**Background**

Analytical and pharmaceutical laboratories filter solvents and buffers before liquid chromatography, and collect particles on filter discs for weighing. They need an all-glass vacuum filter holder: a graduated funnel, a support for a 47 mm disc and a 1000 mL receiving flask. We expect to sell 5,000 sets a year.

We are a laboratory glass works. We blow, press and lathe-work glass, anneal, grind, lap and print. Local suppliers mould plastics and rubber, cast, machine and press metals, and make springs. Fasteners and filter ware come from catalogues.

**Goals**

- Take 300 mL at one pour, marked every 100 mL, true within 5%.
- Collect 1000 mL below the flask's neck.
- Filter through at least 10 cm² of the disc.
- Fix and release the funnel with one gloved hand: at most 45 N of hand force and a 90 mm grasp. It must survive 70 N from the hand.
- Press the funnel down with at least 40 N before the pump starts.
- Carry no filtrate into the vacuum hose.
- Cost at most €60 a set to make.

**Constraints**

- Only glass and the disc may touch the sample: water, ethanol, methanol or acetonitrile.
- Full vacuum, 1 bar from outside.
- Steam at 121 °C, with the parts separated.
- The flask carries an outside standard taper 40/35: 40 mm at the wide end, 35 mm long, 1:10 on diameter. It must interchange with customers' ware.
- Vacuum hose of 8 mm bore.
- At most 510 mm high, to stand under a hood shelf. Flask at most 160 mm across.
- The full flask weighs at most 2 kg, for pouring with one hand.
- The empty set stands unaided on a 10° slope.

## Design

**What the vacuum does**

One bar over the 40 mm joint presses the filter head onto the flask with 0.1 MPa × 1,257 mm² = 126 N. Over a 38 mm opening it presses the disc onto its support with 113 N. Pumping therefore closes the taper and holds the disc. It hardly presses the funnel, which has air inside and out, so a clamp must hold that throughout. The hard moment is after venting, when the taper stays wedged.

Glass dislikes tension, so I aim to stay below 7 MPa and use round, heavy walls.

**Where the air leaves**

The suction port can sit on the flask or on the head. On the flask, the hose gets in the way of pouring, and every blown body needs an arm fused on. On the head, the flask stays a plain body that interchanges with customers' flasks. I put the port on the head.

Liquid and air then share the head, so a narrow waist parts them. A drip tube is sealed all round into the waist and carries the liquid down. Air rises outside that tube, between its 10 mm diameter and the flask's 30 mm neck bore, and leaves through the side arm. The tube ends 28 to 34 mm below the flask's rim, inside the neck. Its outlet is bevelled, with the point away from the port. Even the high side of the bevel lies 45 mm below the port's axis.

**A flask that stands by itself**

A sphere carries vacuum best but needs a stand. I choose a cone with a large heel: 140 mm across, sides 18° from upright, heel radius 24 mm. It holds about 1.15 L to the foot of the neck.

The wall is 4 mm and the floor 6 mm. The glass weighs about 0.7 kg, so the full flask weighs 1.7 kg. An 8 mm wall would add some 0.4 kg and break the 2 kg limit. Hoop stress in the side is 0.1 × 70 / 4 = 1.8 MPa, in compression. The floor, taken as a disc of 46 mm radius, bends at 4.4 MPa with a fixed edge and 7.1 MPa with a free one. The heel holds it somewhere between, so this needs a pressure test.

The flask is blown in a mould, annealed, and its cone ground. The cone runs about 1.4 mm below the socket's mouth, so only the tapers stop the head.

**Disc, support and seal**

A metal screen would touch the sample, so the disc lies on a bought glass frit, 40 × 5 mm, fused into the head. Frit and flange are lapped together as one face, which takes 0.3 mm off.

The disc's own rim is the gasket. The funnel's bore is 38 mm, which leaves 11.3 cm² to filter. Outside the frit, 3.5 mm of the disc's rim lies between solid glass faces. Both flanges are 58 mm across and flat.

**The funnel's height**

A straight funnel at the 38 mm bore would need 300,000 / 1,134 = 265 mm of liquid. On a seat 329 mm above the bench that makes 594 mm, far over the limit. So the funnel widens above a short neck to 75 mm outside. The 300 mL level is then 103 mm up, with 28 mm to spare below the rim, and the set is 460 mm high.

Base and funnel are tooled from tube on the glass lathe. At 5,000 a year this needs no large moulds, and the walls stay even. The funnel's marks are shallow round-bottomed grooves, to be filled with enamel, which isn't in the model yet.

**One hand on the clamp**

A screw clamp takes two hands. A moulded plastic spring clamp would carry its preload for life and creep in steam. I choose two metal levers on a pin, with a torsion spring that closes their forks over the flanges.

The pin is 44 mm from the glass axis. The spring is wound 52° at assembly. With 3.5 mm stainless wire, a 16.5 mm mean coil and about 10.5 turns, its rate is 193,000 × 3.5⁴ / (64 × 16.5 × 10.5), or about 45 N mm per degree. That gives 2,340 N mm, or 53 N at the glass axis.

The handles meet after 24° more, at 3,420 N mm. A hand 100 mm from the pin feels 34 N there, and about 36 N with pin friction. The wire then carries 32 × 3,420 / (π × 3.5³) = 810 MPa, or about 960 MPa at the coil's inner side. By the first sum, a 3 mm wire under the same load would carry 1,290 MPa.

The levers are pressed from 2.5 mm aluminium 5052-H32 and anodised. Here the cost aim decides: milling would turn most of a block into chips, while press tools serve thousands. Pressing asks for one thickness and generous bends.

The upper handle bends up sharply, at 63°. A rim round that knee would have to stretch, so the knee is a plain bend across the plate's full width. A 70 N squeeze acts 76 mm away: 5,320 N mm over a section modulus of about 50 mm³, with the edges rounded, is 106 MPa, against a yield of about 190. The lower knee bends the other way and gathers its rim, so it keeps a 5.5 mm rim and has a 24 mm radius.

The pin is turned from 5 mm stainless 303, and standard clips hold it. A 12 mm aluminium sleeve on the pin keeps the coil centred.

**Bought parts**

Frit, filter discs, two DIN 6799 size 4 clips and the polypropylene hose nozzle with its screw cap are bought. So is the tube for the side arm, with its GL 14 thread. A local supplier moulds the silicone collar.

**Hot work first, then grinding, then the clamp**

1. Fuse drip tube, side arm and frit into the base. Anneal it once, grind the socket, then lap frit and flange. Stretch the collar on from below, over the socket's bead.
2. Lay spring and sleeve in the lower lever and press the upper lever down in a jig, which winds the spring. Push the pin through and fit the clips.
3. Set the base on the flask, then the disc and the funnel. Squeeze the clamp, slide it over both flanges and let go. Screw on the nozzle.
4. Test under vacuum behind a shield.

**Check against the brief**

- Funnel, 300 mL: met, with 28 mm to spare. Marks within 5%: to be tested on production tube.
- Flask, 1000 mL below the neck: met, about 1.15 L.
- Filter area: met, 11.3 cm².
- Hand force: met by calculation, about 36 N at the end of travel.
- Grasp: met, about 70 mm over the tips on the glass and 76 mm with the forks empty.
- 70 N from the hand: met by calculation. The upper knee carries 106 MPa and the lower about 130.
- Funnel pressed down: met by calculation, 53 N.
- No filtrate in the hose: to be tested at full flow.
- Cost: not costed. The plain blown flask, lathe-worked tube, pressed levers and catalogue parts serve it.
- Only glass and disc wetted: met, since funnel, frit, base, drip tube and flask are all glass.
- Full vacuum: to be tested, because of the floor.
- Steam at 121 °C: to be tested. Glass, aluminium, stainless steel, silicone and polypropylene suit it.
- Taper 40/35: met as drawn, from 40 mm to 36.5 mm over 35 mm, which is 1:10. Ground cones must still be gauged for interchange.
- 8 mm hose: met by the nozzle as drawn, with barb crests of about 9.5 mm. The nozzle that is bought must still be matched to the hose.
- Height 460 mm, flask 140 mm: met.
- Full flask: met, 1.7 kg.
- 10° slope: to be tested. The foot reaches 46 mm out. The centre of gravity is about 184 mm up and 8 mm towards the clamp, which gives between 11 and 12°. With a full funnel over an empty flask this falls to about 10°, so the user should pour on a level bench.

I accept some weak spots, but not the two that can cut a hand:

- Flat flanges do not centre themselves, so the user lines them up.
- The open clamp must be held a little low to clear the funnel's shoulder.
- After full vacuum the base must be twisted free, with an estimated 2 N m. A hand that slips, or levers on the side arm, can break the glass, so the head wears a soft silicone collar below the arm, 51 mm across and 35 mm high. It is moulded 3 mm narrower than the glass, to grip it. The twist asks 78 N of friction at its surface, where bare wet glass would ask 91 N. It is still to be tested with wet gloves, and for slip on the glass too.
- There is no vent valve. Dragging the hose off glass barbs would take an estimated 42 N, and a crooked pull can snap the arm. So the arm ends in a GL 14 thread and carries a bought plastic nozzle, held by a screw cap that turns without the hose. Once that is undone, a pull of at most 0.1 × 154 = 15 N lets the air in. The hose goes on and off the nozzle only in the hand, since a pull on the fixed nozzle still loads the arm.
- Bleach attacks the levers.
- Forcing the closed handles apart would bend the upper knee at an estimated 125 N.

**Still to be shown: a safe hold on the neck**

The collar's tests hold up the release. Collar and nozzle both add to a cost that is still to be worked out.

design.py (build123d, millimetres) builds the pieces and their assembly, and ends with product, the parts list, where each made piece names the folder of its shop programs. Its other words: bodies: what moves as one, the first standing still; joins: how the copies of a body hold; joints: a tree, each at 0 in the pose drawn; after: joints that move first; holds_by: the pair that keeps a setting, or hand, or load; loose: taken away before the rest moves; stops: copies that meet at the end of a range; springs: their two ends; order: each copy with the way it comes from, and how far; show: about six seconds of the product at work; comes_out: pulls right out; prop: only held or worked on; yearly: how many are made in a year; spec: the ratings, loads, sizes and flows of such a product; fills: oil, gas, sand, potting or vacuum in a vessel, not drawn.

FILE: design.py
"""All-glass vacuum filter holder for 47 mm membranes: flask, fritted base, funnel and spring clamp."""
from math import asin, atan2, cos, degrees, hypot, pi, radians, sin, tan
from typing import NamedTuple

from build123d import *


# Ground joint: standard taper NS 40/35, 1 in 10 on the diameter
JOINT_D, JOINT_L, JOINT_TAPER = 40, 35, 0.1
JOINT_Z = 194  # the socket's mouth above the bench
CONE_PAST = 2  # the cone runs on below the mouth, so that only the tapers stop the base
LEAD_IN = 0.7  # at the socket's mouth
JOINT_R, JOINT_TOP_R = JOINT_D / 2, (JOINT_D - JOINT_TAPER * JOINT_L) / 2

# Flask
FLASK_D, HEEL_R, FLASK_NECK_D = 140, 24, 38
FLASK_SLOPE = 18  # of the side, from upright
FLASK_WALL, FLASK_FLOOR = 4, 6  # heavy, for vacuum
FOOT_D, PUSH_UP_D, PUSH_UP = 84, 50, 2  # it stands on a ring
POUR_RIM = 3  # unground, above the cone

# Flanges of base and funnel, lapped flat, with no recess: they seal the rim of a 47 mm filter disc
SEAT_Z = 329
FLANGE_D, FLANGE_EDGE, FLANGE_BACK = 58, 5.5, 20
NECK_D, OPEN_D = 44, 38
FRIT_D, FRIT_T = 40, 5  # as bought
LAPPED = 0.3  # is ground and lapped off the frit and the base's flange together, after they are fused
BORE_EDGE = 0.5  # radius where the funnel's bore meets the membrane
MEMBRANE_D, MEMBRANE_T, PINCH = 47, 0.15, 0.03

# Base, heights from the socket's mouth
BASE_H = SEAT_Z - JOINT_Z
BASE_WALL = 2.5
BEAD_D, BEAD_H, SKIRT_D = 49, 6, 46
DOME_Z, DOME_R, WAIST_Z, WAIST_D, WAIST_H, CUP_Z, CUP_R = 65, 24, 79, 22, 10, 98, 10
DRIP_D, DRIP_WALL = 10, 1.5
SEAL_D, SEAL_Z, SEAL_H = 16, 77, 4  # ring seal: the drip tube's flare, fused all round to the waist's wall
DRIP_END, DRIP_BEVEL = 4, 30  # inside the flask's cone
ARM_Z, ARM_END, ARM_D, ARM_ROOT_D = 55, 42, 12, 18
ARM_BORE = 8
THREAD_D, THREAD_L = 14, 11  # GL 14, drawn plain

# Hose nozzle with its screw cap, as bought, lengths from the arm's end
SCREW_CAP_D, SCREW_CAP_DEPTH, SCREW_CAP_TOP = 20, 10, 5
NOZZLE_D, NOZZLE_L, NOZZLE_BORE = 8.6, 25, 5
BARB_D, BARB_PITCH, BARBS = 9.6, 6, 3  # for vacuum hose of 8 mm bore

# Grip collar, between the socket's bead and the side arm
COLLAR_D, COLLAR_Z, COLLAR_H = 51, 9, 35

# Funnel, heights from its flange face
FUNNEL_D, FUNNEL_H, RIM_D, FLARE_H, LIP_R = 75, 131, 82, 9, 1.3
FUNNEL_WALL = 2.5
SHOULDER_LOW, SHOULDER_HIGH, SHOULDER_R = 25, 43, 16
MARKS_ML, MARK_L, MARK_W, MARK_DEPTH = (100, 200, 300), 40, 1, 0.2
MARK_R = (MARK_W ** 2 / 4 + MARK_DEPTH ** 2) / (2 * MARK_DEPTH)  # round-bottomed and fire-smooth, so that they start no crack
MARK_TURN = -8  # where the marks face, from the front

# Clamp levers: origin on the pin, fork toward -x, plate on top
EDGE_R, PLATE_Z = 5, 13
SHEET, PLAN_R = 2.5, 20
PIVOT_X, JAW_TILT = 44, 7.8
FORK_TIP, FORK_W = -63, 66
FORK_GAP, PRONG_R, HANDLE_W = 47.5, 2, 26
MOUTH_W, MOUTH_L = 54, 7  # the forks widen past the glass's axis, so that both bear on that axis
HANDLE_DEPTH, RUN_OUT = 7.5, 10
HANG_D, HANG_FROM_END = 5, 14
EAR_W, EAR_PLAY, PIN_HOLE = 54, 0.5, 5.3
SHUT, AJAR, WIDE = -3.25, 15, 24  # degrees from clamped: the empty forks meet, they pass the flanges, the handles meet


class Lever(NamedTuple):
    width: float  # over the ears
    flare: tuple  # x between which it narrows from the fork to the ears
    knee_x: float
    knee_r: float
    knee_depth: float  # of the rim there
    rim_from: float  # along the handle, where the rim has its full depth
    waist: tuple  # x between which it narrows to the handle
    rise: float  # of the handle, from the plate
    length: float  # of the handle
    end_r: float
    skirt: list  # its edge from the fork's tip round the ear: x, z, radius


# The upper knee would stretch a rim, so the skirt ends before it, and it is a plain bend over the plate's full width
UPPER = Lever(width=EAR_W, flare=(-28, -6), knee_x=25, knee_r=6, knee_depth=SHEET, rim_from=35, waist=(31, 47), rise=63, length=101, end_r=4,
              skirt=[(-58, 3, 2), (-26, 3, 20), (-4, -7.5, 10), (14, -6, 4), (17.5, PLATE_Z - SHEET, 4.5)])
# The lower knee gathers its rim, so it is wide, and the handle narrows only beyond it
LOWER = Lever(width=EAR_W - 2 * (SHEET + EAR_PLAY), flare=(-40, -8), knee_x=27.5, knee_r=24, knee_depth=5.5, rim_from=30, waist=(38, 60), rise=-44, length=107, end_r=11,
              skirt=[(-60, 8.5, 2), (-22, 3, 20), (-6, -7, 6), (7, -7, 6), (12, 5.5, 5)])

# Hinge pin, with grooves for DIN 6799 size 4 clips; its tapered ends find the ears and the sleeve
PIN_D, PIN_END, PIN_NOSE_D, PIN_NOSE_L = 5, 2.5, 3.5, 1.3
GROOVE_D, GROOVE_W, CLIP_D, CLIP_T = 4, 0.75, 9, 0.7
GROOVE_Y = EAR_W / 2 + 0.3
PIN_L = 2 * (GROOVE_Y + GROOVE_W + PIN_END)

# Torsion spring, wound PRELOAD degrees at assembly; each leg ends in a foot that lies across its lever
WIRE, COIL_R, COIL_PITCH, COILS, PRELOAD = 3.5, 8.25, 3.6, 10.5, 52
LEG, FOOT, FOOT_R = 17.5, 22, 7
LEG_SPLAY = degrees(asin((PLATE_Z - SHEET - WIRE / 2) / hypot(LEG, COIL_R)) - atan2(COIL_R, LEG))
WRAP = 360 * COILS - 2 * LEG_SPLAY - JAW_TILT
COIL_L = COIL_PITCH * WRAP / 360

# Sleeve, the spring's arbor, countersunk for the pin
SLEEVE_D, SLEEVE_BORE, SLEEVE_SINK_D, SLEEVE_L = 12, 5.2, 8, LOWER.width - 2 * (SHEET + EAR_PLAY)


def outline(points):
    """A face through corners (x, y), or (x, y, radius) where they are rounded."""
    with BuildSketch() as sketch:
        with BuildLine():
            Polyline([p[:2] for p in points], close=True)
        make_face()
        for x, y, radius in (p for p in points if len(p) == 3):
            fillet(sketch.vertices().sort_by_distance((x, y))[0], radius)
    return sketch.sketch


def closed(profile):
    """A profile of (r, z), taken to the axis at both ends."""
    return [(0, profile[0][1]), *profile, (0, profile[-1][1])]


def flange_back(r):
    """Height of a flange's sloping back over its face."""
    return FLANGE_EDGE + (FLANGE_D / 2 - r) * tan(radians(FLANGE_BACK))


def joint_r(height):
    """Radius of the ground joint, so far above the socket's mouth."""
    return JOINT_R - JOINT_TAPER * height / 2


def flask_profiles(stock=0):
    """Outside and room of the flask; stock is left on the cone for grinding."""
    slope, neck, top = radians(FLASK_SLOPE), FLASK_NECK_D / 2, JOINT_Z + JOINT_L
    heel = FLASK_D / 2 - HEEL_R + HEEL_R / tan(pi / 4 - slope / 2)
    inner_heel = heel - FLASK_WALL / cos(slope) - FLASK_FLOOR * tan(slope)
    bore = neck - FLASK_WALL
    outer = [(PUSH_UP_D / 2, PUSH_UP, 100), (FOOT_D / 2, 0, 30), (heel, 0, HEEL_R), (neck, (heel - neck) / tan(slope), 6), (neck, JOINT_Z - CONE_PAST - 2, 2),
             (joint_r(-CONE_PAST) + stock, JOINT_Z - CONE_PAST, 2), (JOINT_TOP_R + stock, top), (JOINT_TOP_R - 0.5, top + POUR_RIM, 1.2), (bore - 1, top + POUR_RIM)]
    room = [(PUSH_UP_D / 2, PUSH_UP + FLASK_FLOOR, 100), (FOOT_D / 2, FLASK_FLOOR, 30), (inner_heel, FLASK_FLOOR, HEEL_R - FLASK_WALL),
            (bore, FLASK_FLOOR + (inner_heel - bore) / tan(slope), 10), (bore, top + POUR_RIM - 1, 1.5), (bore + 1.5, top + POUR_RIM + 1)]
    return closed(outer), closed(room)


def make_flask():
    outer, room = flask_profiles()
    with BuildPart() as flask:
        with BuildSketch(Plane.XZ):
            add(outline(outer))
            add(outline(room), mode=Mode.SUBTRACT)
        revolve(axis=Axis.Z)
    return flask.part


def base_profiles(stock=0, lap=0):
    """Outside and room of the base; stock is left in the socket for grinding, lap on the flange."""
    neck, waist, flange, top, wall = NECK_D / 2, WAIST_D / 2, FLANGE_D / 2, BASE_H + lap, BASE_WALL
    seal, ledge = SEAL_D / 2, BASE_H + LAPPED - FRIT_T
    outer = [(BEAD_D / 2, 0, 2.5), (BEAD_D / 2, BEAD_H - 1, 2), (SKIRT_D / 2, BEAD_H + 1, 2), (neck, JOINT_L + POUR_RIM),
             (neck, DOME_Z, DOME_R), (waist, WAIST_Z, 4), (waist, WAIST_Z + WAIST_H, 3), (neck, CUP_Z, CUP_R),
             (neck, BASE_H - flange_back(neck), 2), (flange, BASE_H - FLANGE_EDGE, 2), (flange, top, 1)]
    socket = [(JOINT_R + LEAD_IN + 1, -1), (joint_r(LEAD_IN + stock) - stock, LEAD_IN + stock), (JOINT_TOP_R - stock, JOINT_L)]
    dome = [(neck - wall, JOINT_L + 4, 5), (neck - wall, DOME_Z - 1, DOME_R - wall), (seal + 1, SEAL_Z, 2), (seal, SEAL_Z)]
    cup = [(seal, SEAL_Z + SEAL_H), (waist - wall, SEAL_Z + SEAL_H + 1, 4), (waist - wall, WAIST_Z + WAIST_H + 1, 5), (OPEN_D / 2, CUP_Z + 1, CUP_R - wall)]
    frit_seat = [(OPEN_D / 2, ledge), (FRIT_D / 2, ledge), (FRIT_D / 2, top + 1)]
    return closed(outer), closed(socket + dome + cup + frit_seat)


def arm_profiles():
    """Outside and bore of the side arm, along it from the base's axis."""
    neck = NECK_D / 2
    outer = [(ARM_ROOT_D / 2, neck - 4), (ARM_D / 2, neck + 5, 10), (ARM_D / 2, ARM_END - THREAD_L),
             (THREAD_D / 2, ARM_END - THREAD_L, 0.5), (THREAD_D / 2, ARM_END, 0.8)]
    bore = [(ARM_ROOT_D / 2 - 2, neck - 5), (ARM_BORE / 2, neck + 4, 12), (ARM_BORE / 2, ARM_END + 1)]
    return closed(outer), closed(bore)


def make_base():
    (outer, room), (arm, arm_bore) = base_profiles(), arm_profiles()
    arm_plane = Plane((0, 0, ARM_Z), x_dir=(0, 1, 0), z_dir=(0, 0, -1))
    arm_axis = Axis(arm_plane.origin, arm_plane.y_dir)
    with BuildPart() as base:
        with BuildSketch(Plane.XZ):
            add(outline(outer))
        revolve(axis=Axis.Z)
        with BuildSketch(arm_plane):
            add(outline(arm))
        revolve(axis=arm_axis)
        with BuildSketch(Plane.XZ):
            add(outline(room))
        revolve(axis=Axis.Z, mode=Mode.SUBTRACT)
        with BuildSketch(arm_plane):
            add(outline(arm_bore))
        revolve(axis=arm_axis, mode=Mode.SUBTRACT)
    return base.part


def make_collar():
    # as worn: it is moulded 3 mm narrower, and stretched on over the socket's bead
    inner, outer, top = NECK_D / 2 - 1, COLLAR_D / 2, COLLAR_Z + COLLAR_H
    with BuildPart() as collar:
        with BuildSketch(Plane.XZ):
            add(outline([(inner, COLLAR_Z), (outer, COLLAR_Z, 1), (outer, top, 1), (inner, top)]))
            add(outline(base_profiles()[0]), mode=Mode.SUBTRACT)
        revolve(axis=Axis.Z)
    return collar.part


def make_nozzle():
    # nozzle and screw cap are drawn as one, though the cap turns freely
    core, thread, bore = NOZZLE_D / 2, THREAD_D / 2 + 0.1, NOZZLE_BORE / 2
    outer = [(SCREW_CAP_D / 2, -SCREW_CAP_DEPTH, 1), (SCREW_CAP_D / 2, SCREW_CAP_TOP, 2), (core, SCREW_CAP_TOP)]
    for k in range(BARBS, 0, -1):
        outer += [(core, NOZZLE_L - k * BARB_PITCH), (BARB_D / 2, NOZZLE_L - k * BARB_PITCH + 1.2, 1)]
    room = [(thread, -SCREW_CAP_DEPTH - 1), (thread, 0), (bore, 0), (bore, NOZZLE_L + 1)]
    with BuildPart() as nozzle:
        with BuildSketch(Plane.XZ):
            add(outline(closed(outer + [(core - 0.3, NOZZLE_L, 0.8)])))
            add(outline(closed(room)), mode=Mode.SUBTRACT)
        revolve(axis=Axis.Z)
    return nozzle.part


def drip_profiles():
    """Outside and bore of the drip tube, as fused: its flare runs into the waist with no crevice or step."""
    tube, bore, seal, top = DRIP_D / 2, DRIP_D / 2 - DRIP_WALL, SEAL_D / 2, SEAL_Z + SEAL_H
    outer = [(tube, DRIP_END), (tube, SEAL_Z - 4, 6), (seal - 1, SEAL_Z, 1.5), (seal, SEAL_Z), (seal, top)]
    return closed(outer), closed([(bore, DRIP_END - 1), (bore, SEAL_Z - 3, 6 + DRIP_WALL), (seal, top), (seal, top + 1)])


def make_drip_tube():
    outer, bore = drip_profiles()
    with BuildPart() as tube:
        with BuildSketch(Plane.XZ):
            add(outline(outer))
            add(outline(bore), mode=Mode.SUBTRACT)
        revolve(axis=Axis.Z)
        # the bevel's point lies away from the side arm
        split(bisect_by=Plane(Pos(-DRIP_D / 2, 0, DRIP_END) * Rot(0, -DRIP_BEVEL, 0)))
    return tube.part


def funnel_profiles(stock=0):
    """Outside and room of the funnel; stock is left on the flange for lapping."""
    neck, flange, body, rim, wall = NECK_D / 2, FLANGE_D / 2, FUNNEL_D / 2, RIM_D / 2, FUNNEL_WALL
    outer = [(flange, -stock, 1), (flange, FLANGE_EDGE, 2), (neck, flange_back(neck), 2), (neck, SHOULDER_LOW, 5), (body, SHOULDER_HIGH, SHOULDER_R),
             (body, FUNNEL_H - FLARE_H, 14), (rim + 0.7, FUNNEL_H, LIP_R)]
    room = [(OPEN_D / 2 + 2, -1 - stock), (OPEN_D / 2 + 2, -stock), (OPEN_D / 2, -stock, BORE_EDGE + stock), (OPEN_D / 2, SHOULDER_LOW + 0.5, 7.5), (body - wall, SHOULDER_HIGH + 1, SHOULDER_R - wall),
            (body - wall, FUNNEL_H - FLARE_H + 0.5, 14 + wall), (rim - wall, FUNNEL_H, LIP_R), (rim, FUNNEL_H), (rim, FUNNEL_H + 1)]
    return closed(outer), closed(room)


def mark_heights():
    """The level of each mark, from the volume of the room."""
    level, area = FUNNEL_H / 2, pi * (FUNNEL_D / 2 - FUNNEL_WALL) ** 2
    wetted = outline(funnel_profiles()[1]) & Rectangle(FUNNEL_D, level, align=Align.MIN)
    volume = 2 * pi * wetted.center().X * wetted.area
    return [round(level + (1000 * ml - volume) / area, 1) for ml in MARKS_ML]


def make_funnel():
    (outer, room), levels = funnel_profiles(), mark_heights()
    with BuildPart() as funnel:
        with BuildSketch(Plane.XZ):
            add(outline(outer))
            add(outline(room), mode=Mode.SUBTRACT)
        revolve(axis=Axis.Z)
        half = degrees(asin(MARK_L / FUNNEL_D))
        with BuildSketch(Plane.XZ.rotated((0, 0, -90 - half))):
            with Locations([(FUNNEL_D / 2 - MARK_DEPTH + MARK_R, z) for z in levels]):
                Circle(MARK_R)
        revolve(axis=Axis.Z, revolution_arc=2 * half, mode=Mode.SUBTRACT)
    return funnel.part


def make_disc(diameter, thickness):
    # frit and membrane are porous, and drawn solid
    with BuildPart() as disc:
        with BuildSketch():
            Circle(diameter / 2)
        extrude(amount=thickness)
    return disc.part


def on_handle(lever, along, depth=0):
    """The (x, z) of a point so far along the handle from the knee, and so deep under its outer face."""
    a = radians(lever.rise)
    return lever.knee_x + along * cos(a) + depth * sin(a), PLATE_Z + along * sin(a) - depth * cos(a)


def knee(lever, depth):
    """The knee's corner and radius, so deep under the outer face."""
    return lever.knee_x + depth * tan(radians(lever.rise / 2)), PLATE_Z - depth, lever.knee_r + (depth if lever.rise > 0 else -depth)


def lever_form(lever, inset):
    """The solid that a lever's sheet lies on: inset 0 gives its outside, SHEET its inside."""
    start, (end, end_z) = FORK_TIP - 5, on_handle(lever, lever.length + 15, inset)
    floor = min(end_z, 0) - 25
    side = [(start - 5, FORK_W / 2), (lever.flare[0], FORK_W / 2, PLAN_R), (lever.flare[1], lever.width / 2, PLAN_R),
            (lever.waist[0], lever.width / 2, PLAN_R), (lever.waist[1], HANDLE_W / 2, PLAN_R), (end + 5, HANDLE_W / 2)]
    with BuildPart() as form:
        with BuildSketch():
            add(outline(side + [(x, -y, *r) for x, y, *r in reversed(side)]))
            if inset:
                offset(amount=-inset)
        extrude(amount=2 * lever.length, both=True)
        with BuildSketch(Plane.XZ):
            add(outline([(start, floor), (start, PLATE_Z - inset), knee(lever, inset), (end, end_z), (end, floor)]))
        extrude(amount=FORK_W, both=True, mode=Mode.INTERSECT)
        back = form.faces().filter_by(lambda face: face.normal_at().Z > 0.1)
        fillet(back.edges().filter_by(lambda edge: abs(edge.center().Y) > 1), EDGE_R - inset)
    return form.part


def handle_plane(lever, from_end):
    """On the handle's outer face, so far from its end."""
    x, z = on_handle(lever, lever.length - from_end)
    return Plane(Pos(x, 0, z) * Rot(0, -lever.rise, 0))


def rim_edge(lever):
    """The edge of skirt and rim from the side, from the fork's tip to the handle's end."""
    return [(FORK_TIP, PLATE_Z - SHEET), *lever.skirt, knee(lever, lever.knee_depth), (*on_handle(lever, lever.rim_from, HANDLE_DEPTH), 30),
            (*on_handle(lever, lever.length - RUN_OUT, HANDLE_DEPTH), 30), on_handle(lever, lever.length, SHEET + 0.5)]


def make_lever(lever):
    outside, inside = lever_form(lever, 0), lever_form(lever, SHEET)
    tip = max(on_handle(lever, lever.length, depth)[0] for depth in (0, SHEET))
    with BuildPart() as part:
        add(outside)
        add(inside, mode=Mode.SUBTRACT)
        # from the side: skirts, ears, pin hole, and the handle's rim running out at its end
        with BuildSketch(Plane.XZ):
            add(outline([(FORK_TIP, lever.length), *rim_edge(lever), on_handle(lever, lever.length, -SHEET)]))
            Circle(PIN_HOLE / 2, mode=Mode.SUBTRACT)
        extrude(amount=FORK_W, both=True, mode=Mode.INTERSECT)
        # from above: the fork round the glass, and the handle's rounded end
        with BuildSketch() as plan:
            with Locations((FORK_TIP, 0)):
                Rectangle(lever.waist[1] + PLAN_R - FORK_TIP, 2 * FORK_W, align=(Align.MIN, Align.CENTER))
                RectangleRounded(tip - FORK_TIP, HANDLE_W + 0.5, lever.end_r, align=(Align.MIN, Align.CENTER))
            with Locations((-PIVOT_X, 0)):
                Circle(FORK_GAP / 2, mode=Mode.SUBTRACT)
            mouth = [(-PIVOT_X, FORK_GAP / 2), (-PIVOT_X - MOUTH_L, MOUTH_W / 2), (FORK_TIP - 1, MOUTH_W / 2)]
            add(outline(mouth + [(x, -y) for x, y in reversed(mouth)]), mode=Mode.SUBTRACT)
            fillet(plan.vertices().filter_by(lambda corner: corner.X < 1 - PIVOT_X and abs(corner.Y) < FORK_W / 2), PRONG_R)
        extrude(amount=2 * lever.length, both=True, mode=Mode.INTERSECT)
        with Locations(handle_plane(lever, HANG_FROM_END)):
            Hole(HANG_D / 2, HANDLE_DEPTH)
    return part.part


def make_upper_lever():
    return make_lever(UPPER)


def make_lower_lever():
    return make_lever(LOWER)


def make_pin():
    with BuildPart() as pin:
        with BuildSketch(Plane.XZ):
            end = [(PIN_D / 2, PIN_L / 2 - PIN_NOSE_L), (PIN_NOSE_D / 2, PIN_L / 2), (0, PIN_L / 2)]
            add(outline(end + [(r, -z) for r, z in reversed(end)]))
            with Locations([(PIN_D / 2, side * (GROOVE_Y + GROOVE_W / 2)) for side in (-1, 1)]):
                Rectangle(PIN_D - GROOVE_D, GROOVE_W, mode=Mode.SUBTRACT)
        revolve(axis=Axis.Z)
    return pin.part


def make_clip():
    # DIN 6799 size 4, without its three lobes
    with BuildPart() as clip:
        with BuildSketch():
            Circle(CLIP_D / 2)
            Circle(GROOVE_D / 2, mode=Mode.SUBTRACT)
            Rectangle(CLIP_D, 0.8 * GROOVE_D, align=(Align.MIN, Align.CENTER), mode=Mode.SUBTRACT)
        extrude(amount=CLIP_T)
    return clip.part


def make_sleeve():
    with BuildPart() as sleeve:
        Cylinder(SLEEVE_D / 2, SLEEVE_L)
        with Locations(*sleeve.faces().filter_by(Plane.XY)):
            CounterSinkHole(SLEEVE_BORE / 2, SLEEVE_SINK_D / 2, counter_sink_angle=90)
    return sleeve.part


def spring_legs():
    """Root, heel and toe of the upper leg, then of the lower one."""
    ends = ((Pos(0, 0, -COIL_L / 2), -1), (Pos(0, 0, COIL_L / 2) * Rot(0, 0, WRAP), 1))
    return [[(end * Pos(COIL_R, way * y, -way * z)).position for y, z in ((0, 0), (LEG, 0), (LEG, FOOT))] for end, way in ends]


def make_spring():
    with BuildPart() as spring:
        # its close-wound coils as one ring
        with BuildSketch(Plane.XZ):
            with Locations((COIL_R, 0)):
                SlotCenterToCenter(COIL_L, WIRE + 0.02, rotation=90)
        revolve(axis=Axis.Z)
        for root, heel, toe in spring_legs():
            with BuildLine() as leg:
                FilletPolyline(root, heel, toe, radius=FOOT_R)
            with BuildSketch(Plane(root, z_dir=heel - root)):
                Circle(WIRE / 2)
            sweep(path=leg.line)
    return spring.part


# The upper fork lies level on the funnel's flange; the lower one rises to the base's flange.
FUNNEL_Z = SEAT_Z + MEMBRANE_T - PINCH
PIVOT_Z = FUNNEL_Z + flange_back(FORK_GAP / 2) + SHEET - PLATE_Z
PIVOT = Pos(PIVOT_X, 0, PIVOT_Z)
LOWER_PLACE = PIVOT * Rot(0, JAW_TILT, 0) * Rot(180, 0, 0)
PIN_PLACE = PIVOT * Rot(90, 0, 0)
SPRING_PLACE = PIN_PLACE * Rot(0, 0, 90 + LEG_SPLAY)

if __name__ == "__main__":
    clip = make_clip()
    assembly = Compound(children=[
        make_flask(),  # Flask-1
        Pos(0, 0, JOINT_Z) * make_base(),  # Base-1
        Pos(0, 0, JOINT_Z) * make_drip_tube(),  # Drip tube-1
        Pos(0, 0, SEAT_Z + LAPPED - FRIT_T) * make_disc(FRIT_D, FRIT_T - LAPPED),  # Frit-1
        Pos(0, 0, JOINT_Z) * make_collar(),  # Collar-1
        Pos(ARM_END, 0, JOINT_Z + ARM_Z) * Rot(0, 90, 0) * make_nozzle(),  # Nozzle-1
        Pos(0, 0, SEAT_Z) * make_disc(MEMBRANE_D, MEMBRANE_T),  # Membrane-1
        Pos(0, 0, FUNNEL_Z) * Rot(0, 0, MARK_TURN) * make_funnel(),  # Funnel-1
        PIVOT * make_upper_lever(),  # Upper lever-1
        LOWER_PLACE * make_lower_lever(),  # Lower lever-1
        PIN_PLACE * make_pin(),  # Pin-1
        PIN_PLACE * make_sleeve(),  # Sleeve-1
        SPRING_PLACE * make_spring(),  # Spring-1
        *[PIVOT * Rot(turn, 0, 0) * Pos(0, 0, GROOVE_Y) * clip for turn in (90, -90)],  # Clip
    ])

GLASS = {"material": "borosilicate glass 3.3", "finish": "clear"}
ANODISED = {"material": "aluminium 5052-H32", "finish": "#064d5a anodised aluminium"}
UP, FRONT, WITHDRAW = [0, 0, 1], [0, -1, 0], [cos(radians(JAW_TILT)), 0, -sin(radians(JAW_TILT))]
CLAMP_OFF, FUNNEL_OFF, DISC_OFF, BASE_OFF, TWIST, HOSE_ON = 60, 40, 20, 45, 30, 20
ARM_WAY, NOZZLE_OFF, UNDO = [1, 0, 0], 15, 720
UPPER_LEG, LOWER_LEG = [list((SPRING_PLACE * Pos(toe)).position) for *_, toe in spring_legs()]
UPPER_GRIP = list((PIVOT * handle_plane(UPPER, 25).location).position)
LOWER_GRIP = list((LOWER_PLACE * handle_plane(LOWER, 25).location).position)
CAP_GRIP, FUNNEL_GRIP = [0, -COLLAR_D / 2, JOINT_Z + COLLAR_Z + COLLAR_H / 2], [0, -FUNNEL_D / 2, SEAT_Z + FUNNEL_H / 2]
ARM_MOUTH = [ARM_END + NOZZLE_L - 1, 0, JOINT_Z + ARM_Z]  # through the nozzle
SCREW_GRIP = [ARM_END, -SCREW_CAP_D / 2, JOINT_Z + ARM_Z]
TAPER, HELD_OPEN = ["Base-1", "Flask-1"], "the same hand keeps both handles squeezed, with 31 N across the way"

product = {
    "name": "Glass vacuum filter holder, 47 mm, with 1000 mL flask",
    "yearly": 5000,
    "pieces": {
        "Flask": {"folder": "flask", **GLASS},
        "Base": {"folder": "base", **GLASS},
        "Drip tube": {"folder": "drip_tube", **GLASS},
        "Funnel": {"folder": "funnel", **GLASS},
        # The frit is drawn as lapped, thinner than it is bought.
        "Frit": {"bought": "glass frit, filter disc 40 x 5, porosity 1", "material": "borosilicate glass 3.3", "finish": "white", "grams": 9},
        "Collar": {"folder": "collar", "material": "silicone rubber", "finish": "white"},
        "Nozzle": {"bought": "hose nozzle with screw cap GL 14, for hose of 8 mm bore", "material": "polypropylene", "finish": "white", "grams": 4},
        "Membrane": {"bought": "hydrophilic membrane filter disc 47, 0.45 um", "material": "PTFE", "finish": "white", "grams": 0.1, "prop": True},
        "Upper lever": {"folder": "upper_lever", **ANODISED},
        "Lower lever": {"folder": "lower_lever", **ANODISED},
        "Pin": {"folder": "pin", "material": "stainless steel 303", "finish": "stainless steel"},
        "Sleeve": {"folder": "sleeve", "material": "aluminium 6061-T6", "finish": "anodised aluminium"},
        "Spring": {"folder": "spring", "material": "stainless spring steel 301", "finish": "stainless steel"},
        "Clip": {"bought": "DIN6799 4", "material": "stainless spring steel 301", "finish": "stainless steel"}},
    "bodies": {
        "flask": ["Flask-1"], "base": ["Base-1", "Drip tube-1", "Frit-1", "Collar-1"], "nozzle": ["Nozzle-1"], "membrane": ["Membrane-1"], "funnel": ["Funnel-1"],
        "clamp": ["Lower lever-1", "Pin-1", "Sleeve-1", "Spring-1", "Clip-1", "Clip-2"], "jaw": ["Upper lever-1"]},
    # Both are fused in from outside, on the lathe, before the base is annealed and ground; frit and flange are then lapped as one face.
    "joins": [["Drip tube-1", "Base-1", "weld"], ["Frit-1", "Base-1", "weld"]],
    "joints": [
        # The joint wedges by weight and vacuum, and is opened only after venting.
        {"name": "taper", "type": "turn-slide", "on": "flask", "moves": "base", "at": [0, 0, JOINT_Z], "axis": UP, "range": [0, BASE_OFF], "loose": True},
        # The cap's thread, drawn plain, holds the nozzle until it is undone.
        {"name": "unscrew", "type": "turn-slide", "on": "base", "moves": "nozzle", "at": [ARM_END, 0, JOINT_Z + ARM_Z], "axis": ARM_WAY,
         "range": [0, NOZZLE_OFF], "loose": True},
        {"name": "withdraw", "type": "slide", "on": "base", "moves": "clamp", "at": list(PIVOT.position), "axis": WITHDRAW, "range": [0, CLAMP_OFF],
         "comes_out": True, "after": {"squeeze": AJAR}, "holds_by": ["Upper lever-1", "Funnel-1"]},
        # The whole range is free once the clamp is off; on the glass, the funnel's flange stops the spring at 0.
        {"name": "squeeze", "type": "hinge", "on": "clamp", "moves": "jaw", "at": list(PIVOT.position), "axis": [0, 1, 0], "range": [SHUT, WIDE],
         "after": {"withdraw": CLAMP_OFF}},
        {"name": "lift", "type": "slide", "on": "base", "moves": "funnel", "at": [0, 0, FUNNEL_Z], "axis": UP, "range": [0, FUNNEL_OFF],
         "loose": True, "after": {"squeeze": AJAR, "withdraw": CLAMP_OFF}},
        {"name": "pick", "type": "slide", "on": "base", "moves": "membrane", "at": [0, 0, SEAT_Z], "axis": UP, "range": [0, DISC_OFF],
         "loose": True, "after": {"squeeze": AJAR, "withdraw": CLAMP_OFF, "lift": FUNNEL_OFF}}],
    "stops": [{"joint": "squeeze", "at": SHUT, "between": ["Upper lever-1", "Lower lever-1"]},
              {"joint": "squeeze", "at": WIDE, "between": ["Upper lever-1", "Lower lever-1"]},
              {"joint": "withdraw", "at": 0, "between": ["Lower lever-1", "Base-1"]}],
    "springs": [{"copy": "Spring-1", "from": ["jaw", UPPER_LEG], "to": ["clamp", LOWER_LEG]}],
    "order": [
        {"put": ["Flask-1"]},
        {"group": "fritted base", "steps": [
            {"put": ["Base-1"]},
            {"put": ["Drip tube-1"], "from": UP, "travel": BASE_H},
            {"put": ["Frit-1"], "from": UP, "travel": 10},
            # after annealing, grinding and lapping; it stretches over the bead
            {"put": ["Collar-1"], "from": [0, 0, -1], "travel": COLLAR_Z + COLLAR_H + 5}]},
        {"put": ["@fritted base"], "from": UP, "travel": BASE_OFF},
        {"put": ["Membrane-1"], "from": UP, "travel": DISC_OFF},
        {"put": ["Funnel-1"], "from": UP, "travel": FUNNEL_OFF},
        {"group": "spring clamp", "steps": [
            {"put": ["Lower lever-1"]},
            {"group": "coil", "steps": [{"put": ["Spring-1"]}, {"put": ["Sleeve-1"], "from": FRONT, "travel": SLEEVE_L + 5}]},
            {"put": ["@coil"], "from": UP, "travel": 30},
            # a jig presses it down, which winds the spring
            {"put": ["Upper lever-1"], "from": UP, "travel": 30},
            {"put": ["Pin-1"], "from": FRONT, "travel": PIN_L + 5},
            {"put": ["Clip-1", "Clip-2"], "from": [-1, 0, 0], "travel": 7}]},
        # the clamp is squeezed AJAR while it slides on
        {"put": ["@spring clamp"], "from": WITHDRAW, "travel": CLAMP_OFF},
        {"put": ["Nozzle-1"], "from": ARM_WAY, "travel": NOZZLE_OFF}],
    "show": [{"move": {joint: value}, "seconds": 0.65} for joint, value in (
        ("squeeze", AJAR), ("withdraw", CLAMP_OFF), ("lift", FUNNEL_OFF), ("pick", DISC_OFF),
        ("pick", 0), ("lift", 0), ("withdraw", 0), ("squeeze", 0), ("taper.slide", BASE_OFF), ("taper.slide", 0),
        ("unscrew.slide", NOZZLE_OFF), ("unscrew.slide", 0))],
    "fills": [{"in": "Flask-1", "of": "vacuum", "litres": 1}],
    "spec": {
        "size": [None, FLASK_D, 460],
        "mates": [["Flask-1", "NS 40/35 cone"], ["Base-1", "NS 40/35 socket"], ["Base-1", "filter 47"], ["Membrane-1", "filter disc 47"]],
        "wetted": ["Funnel-1", "Membrane-1", "Frit-1", "Base-1", "Drip tube-1", "Flask-1"],
        "meets": ["water", "ethanol", "methanol", "acetonitrile", "autoclave"], "range_c": [4, 121],
        "loads": [{"joint": "squeeze", "newtons": 70}, {"in": "Flask-1", "bar": -1}, {"in": "Base-1", "bar": -1}],
        "flows": [{"of": "water", "in": [0, 0, FUNNEL_Z + FUNNEL_H - 5], "out": [0, 0, JOINT_Z + DRIP_END + 8], "bore": DRIP_D - 2 * DRIP_WALL},
                  {"of": "air", "in": [0, 0, JOINT_Z / 2], "out": ARM_MOUTH, "bore": NOZZLE_BORE}],
        "acts": [
            {"act": "ground joint", "joint": "taper.slide", "from": BASE_OFF, "to": 0, "grip": "Collar-1", "at": CAP_GRIP, "hold": "Flask-1",
             "by": [TAPER], "curve": [[BASE_OFF, -1.5], [0.2, -1.5], [0, 10]], "source": "worked"},
            {"act": "thin pick", "joint": "pick", "from": DISC_OFF, "to": 0, "grip": "Membrane-1", "at": [0, -MEMBRANE_D / 2, SEAT_Z], "hold": "Flask-1",
             "by": [], "curve": [[DISC_OFF, 0], [0.1, 0], [0, 0.05]], "source": "worked"},
            {"act": "set the funnel on", "joint": "lift", "from": FUNNEL_OFF, "to": 0, "grip": "Funnel-1", "at": FUNNEL_GRIP, "hold": "Flask-1",
             "by": [], "curve": [[FUNNEL_OFF, -1.7], [0, -1.7]], "source": "worked"},
            {"act": "spring clamp", "joint": "squeeze", "from": SHUT, "to": WIDE, "grip": "Upper lever-1", "at": UPPER_GRIP, "hold": "Lower lever-1",
             "by": ["Spring-1", ["Upper lever-1", "Pin-1"]], "curve": [[SHUT, 23], [WIDE, 36]], "source": "worked"},
            {"act": "slide the open clamp on", "joint": "withdraw", "from": CLAMP_OFF, "to": 0, "grip": "Lower lever-1", "at": LOWER_GRIP, "hold": "Funnel-1",
             "by": [["Lower lever-1", "Base-1"], HELD_OPEN], "curve": [[CLAMP_OFF, 0.2], [10, 0.2], [0, 0.6]], "source": "worked"},
            {"act": "hose on barb", "mate": "vacuum hose, 8 mm bore", "from": HOSE_ON, "to": 0, "grip": "Nozzle-1", "at": ARM_MOUTH, "hold": "Nozzle-1",
             "by": ["rubber hose stretched over three barbs"], "curve": [[HOSE_ON, 0], [15, 15], [9, 24], [3, 32], [0, 30]], "source": "worked, for a guessed hose of 4 mm wall"},
            {"act": "screw the nozzle on", "joint": "unscrew.turn", "from": UNDO, "to": 0, "grip": "Nozzle-1", "at": SCREW_GRIP, "hold": "Base-1",
             "by": [["Nozzle-1", "Base-1"]], "curve": [[UNDO, 20], [90, 50], [0, 200]], "source": "guessed"},
            {"act": "undo the nozzle's cap", "joint": "unscrew.turn", "from": 0, "to": UNDO, "grip": "Nozzle-1", "at": SCREW_GRIP, "hold": "Base-1",
             "by": [["Nozzle-1", "Base-1"]], "curve": [[0, 0], [5, 200], [90, 50], [UNDO, 20]], "source": "guessed"},
            {"act": "pull the nozzle off to vent", "joint": "unscrew.slide", "from": 0, "to": NOZZLE_OFF, "grip": "Nozzle-1", "at": SCREW_GRIP, "hold": "Base-1",
             "by": ["suction"], "curve": [[0, 15], [1, 0.5], [NOZZLE_OFF, 0.5]], "source": "worked"},
            {"act": "slide the open clamp off", "joint": "withdraw", "from": 0, "to": CLAMP_OFF, "grip": "Lower lever-1", "at": LOWER_GRIP, "hold": "Funnel-1",
             "by": [["Lower lever-1", "Base-1"], HELD_OPEN], "curve": [[0, 0.4], [10, 0.1], [CLAMP_OFF, 0]], "source": "worked"},
            {"act": "lift the funnel", "joint": "lift", "from": 0, "to": FUNNEL_OFF, "grip": "Funnel-1", "at": FUNNEL_GRIP, "hold": "Flask-1",
             "by": ["suction of the wet membrane"], "curve": [[0, 2.5], [1, 1.7], [FUNNEL_OFF, 1.7]], "source": "weight worked, suction guessed"},
            # Vacuum has wedged the joint with 120 N, and venting does not undo that: a straight pull would take 100 N. Twisted, it backs out.
            {"act": "twist the base free", "joint": "taper.turn", "from": 0, "to": TWIST, "grip": "Collar-1", "at": CAP_GRIP, "hold": "Flask-1",
             "by": [TAPER, "the wedge that suction has left"], "curve": [[0, 0], [1, 2100], [5, 900], [15, 250], [TWIST, 180]], "source": "worked, with a guessed friction of 0.5"},
            {"act": "ground joint", "joint": "taper.slide", "from": 0, "to": BASE_OFF, "grip": "Collar-1", "at": CAP_GRIP, "hold": "Flask-1",
             "by": [TAPER], "curve": [[0, 10], [0.2, 1.5], [BASE_OFF, 1.5]], "source": "worked"},
            # the full flask alone, lifted to pour
            {"act": "lift", "mate": "bench", "from": 0, "to": 150, "grip": "Flask-1", "at": [0, -FLASK_NECK_D / 2, JOINT_Z - 5],
             "by": ["a litre of filtrate"], "curve": [[0, 17], [150, 17]], "source": "worked"}]}}
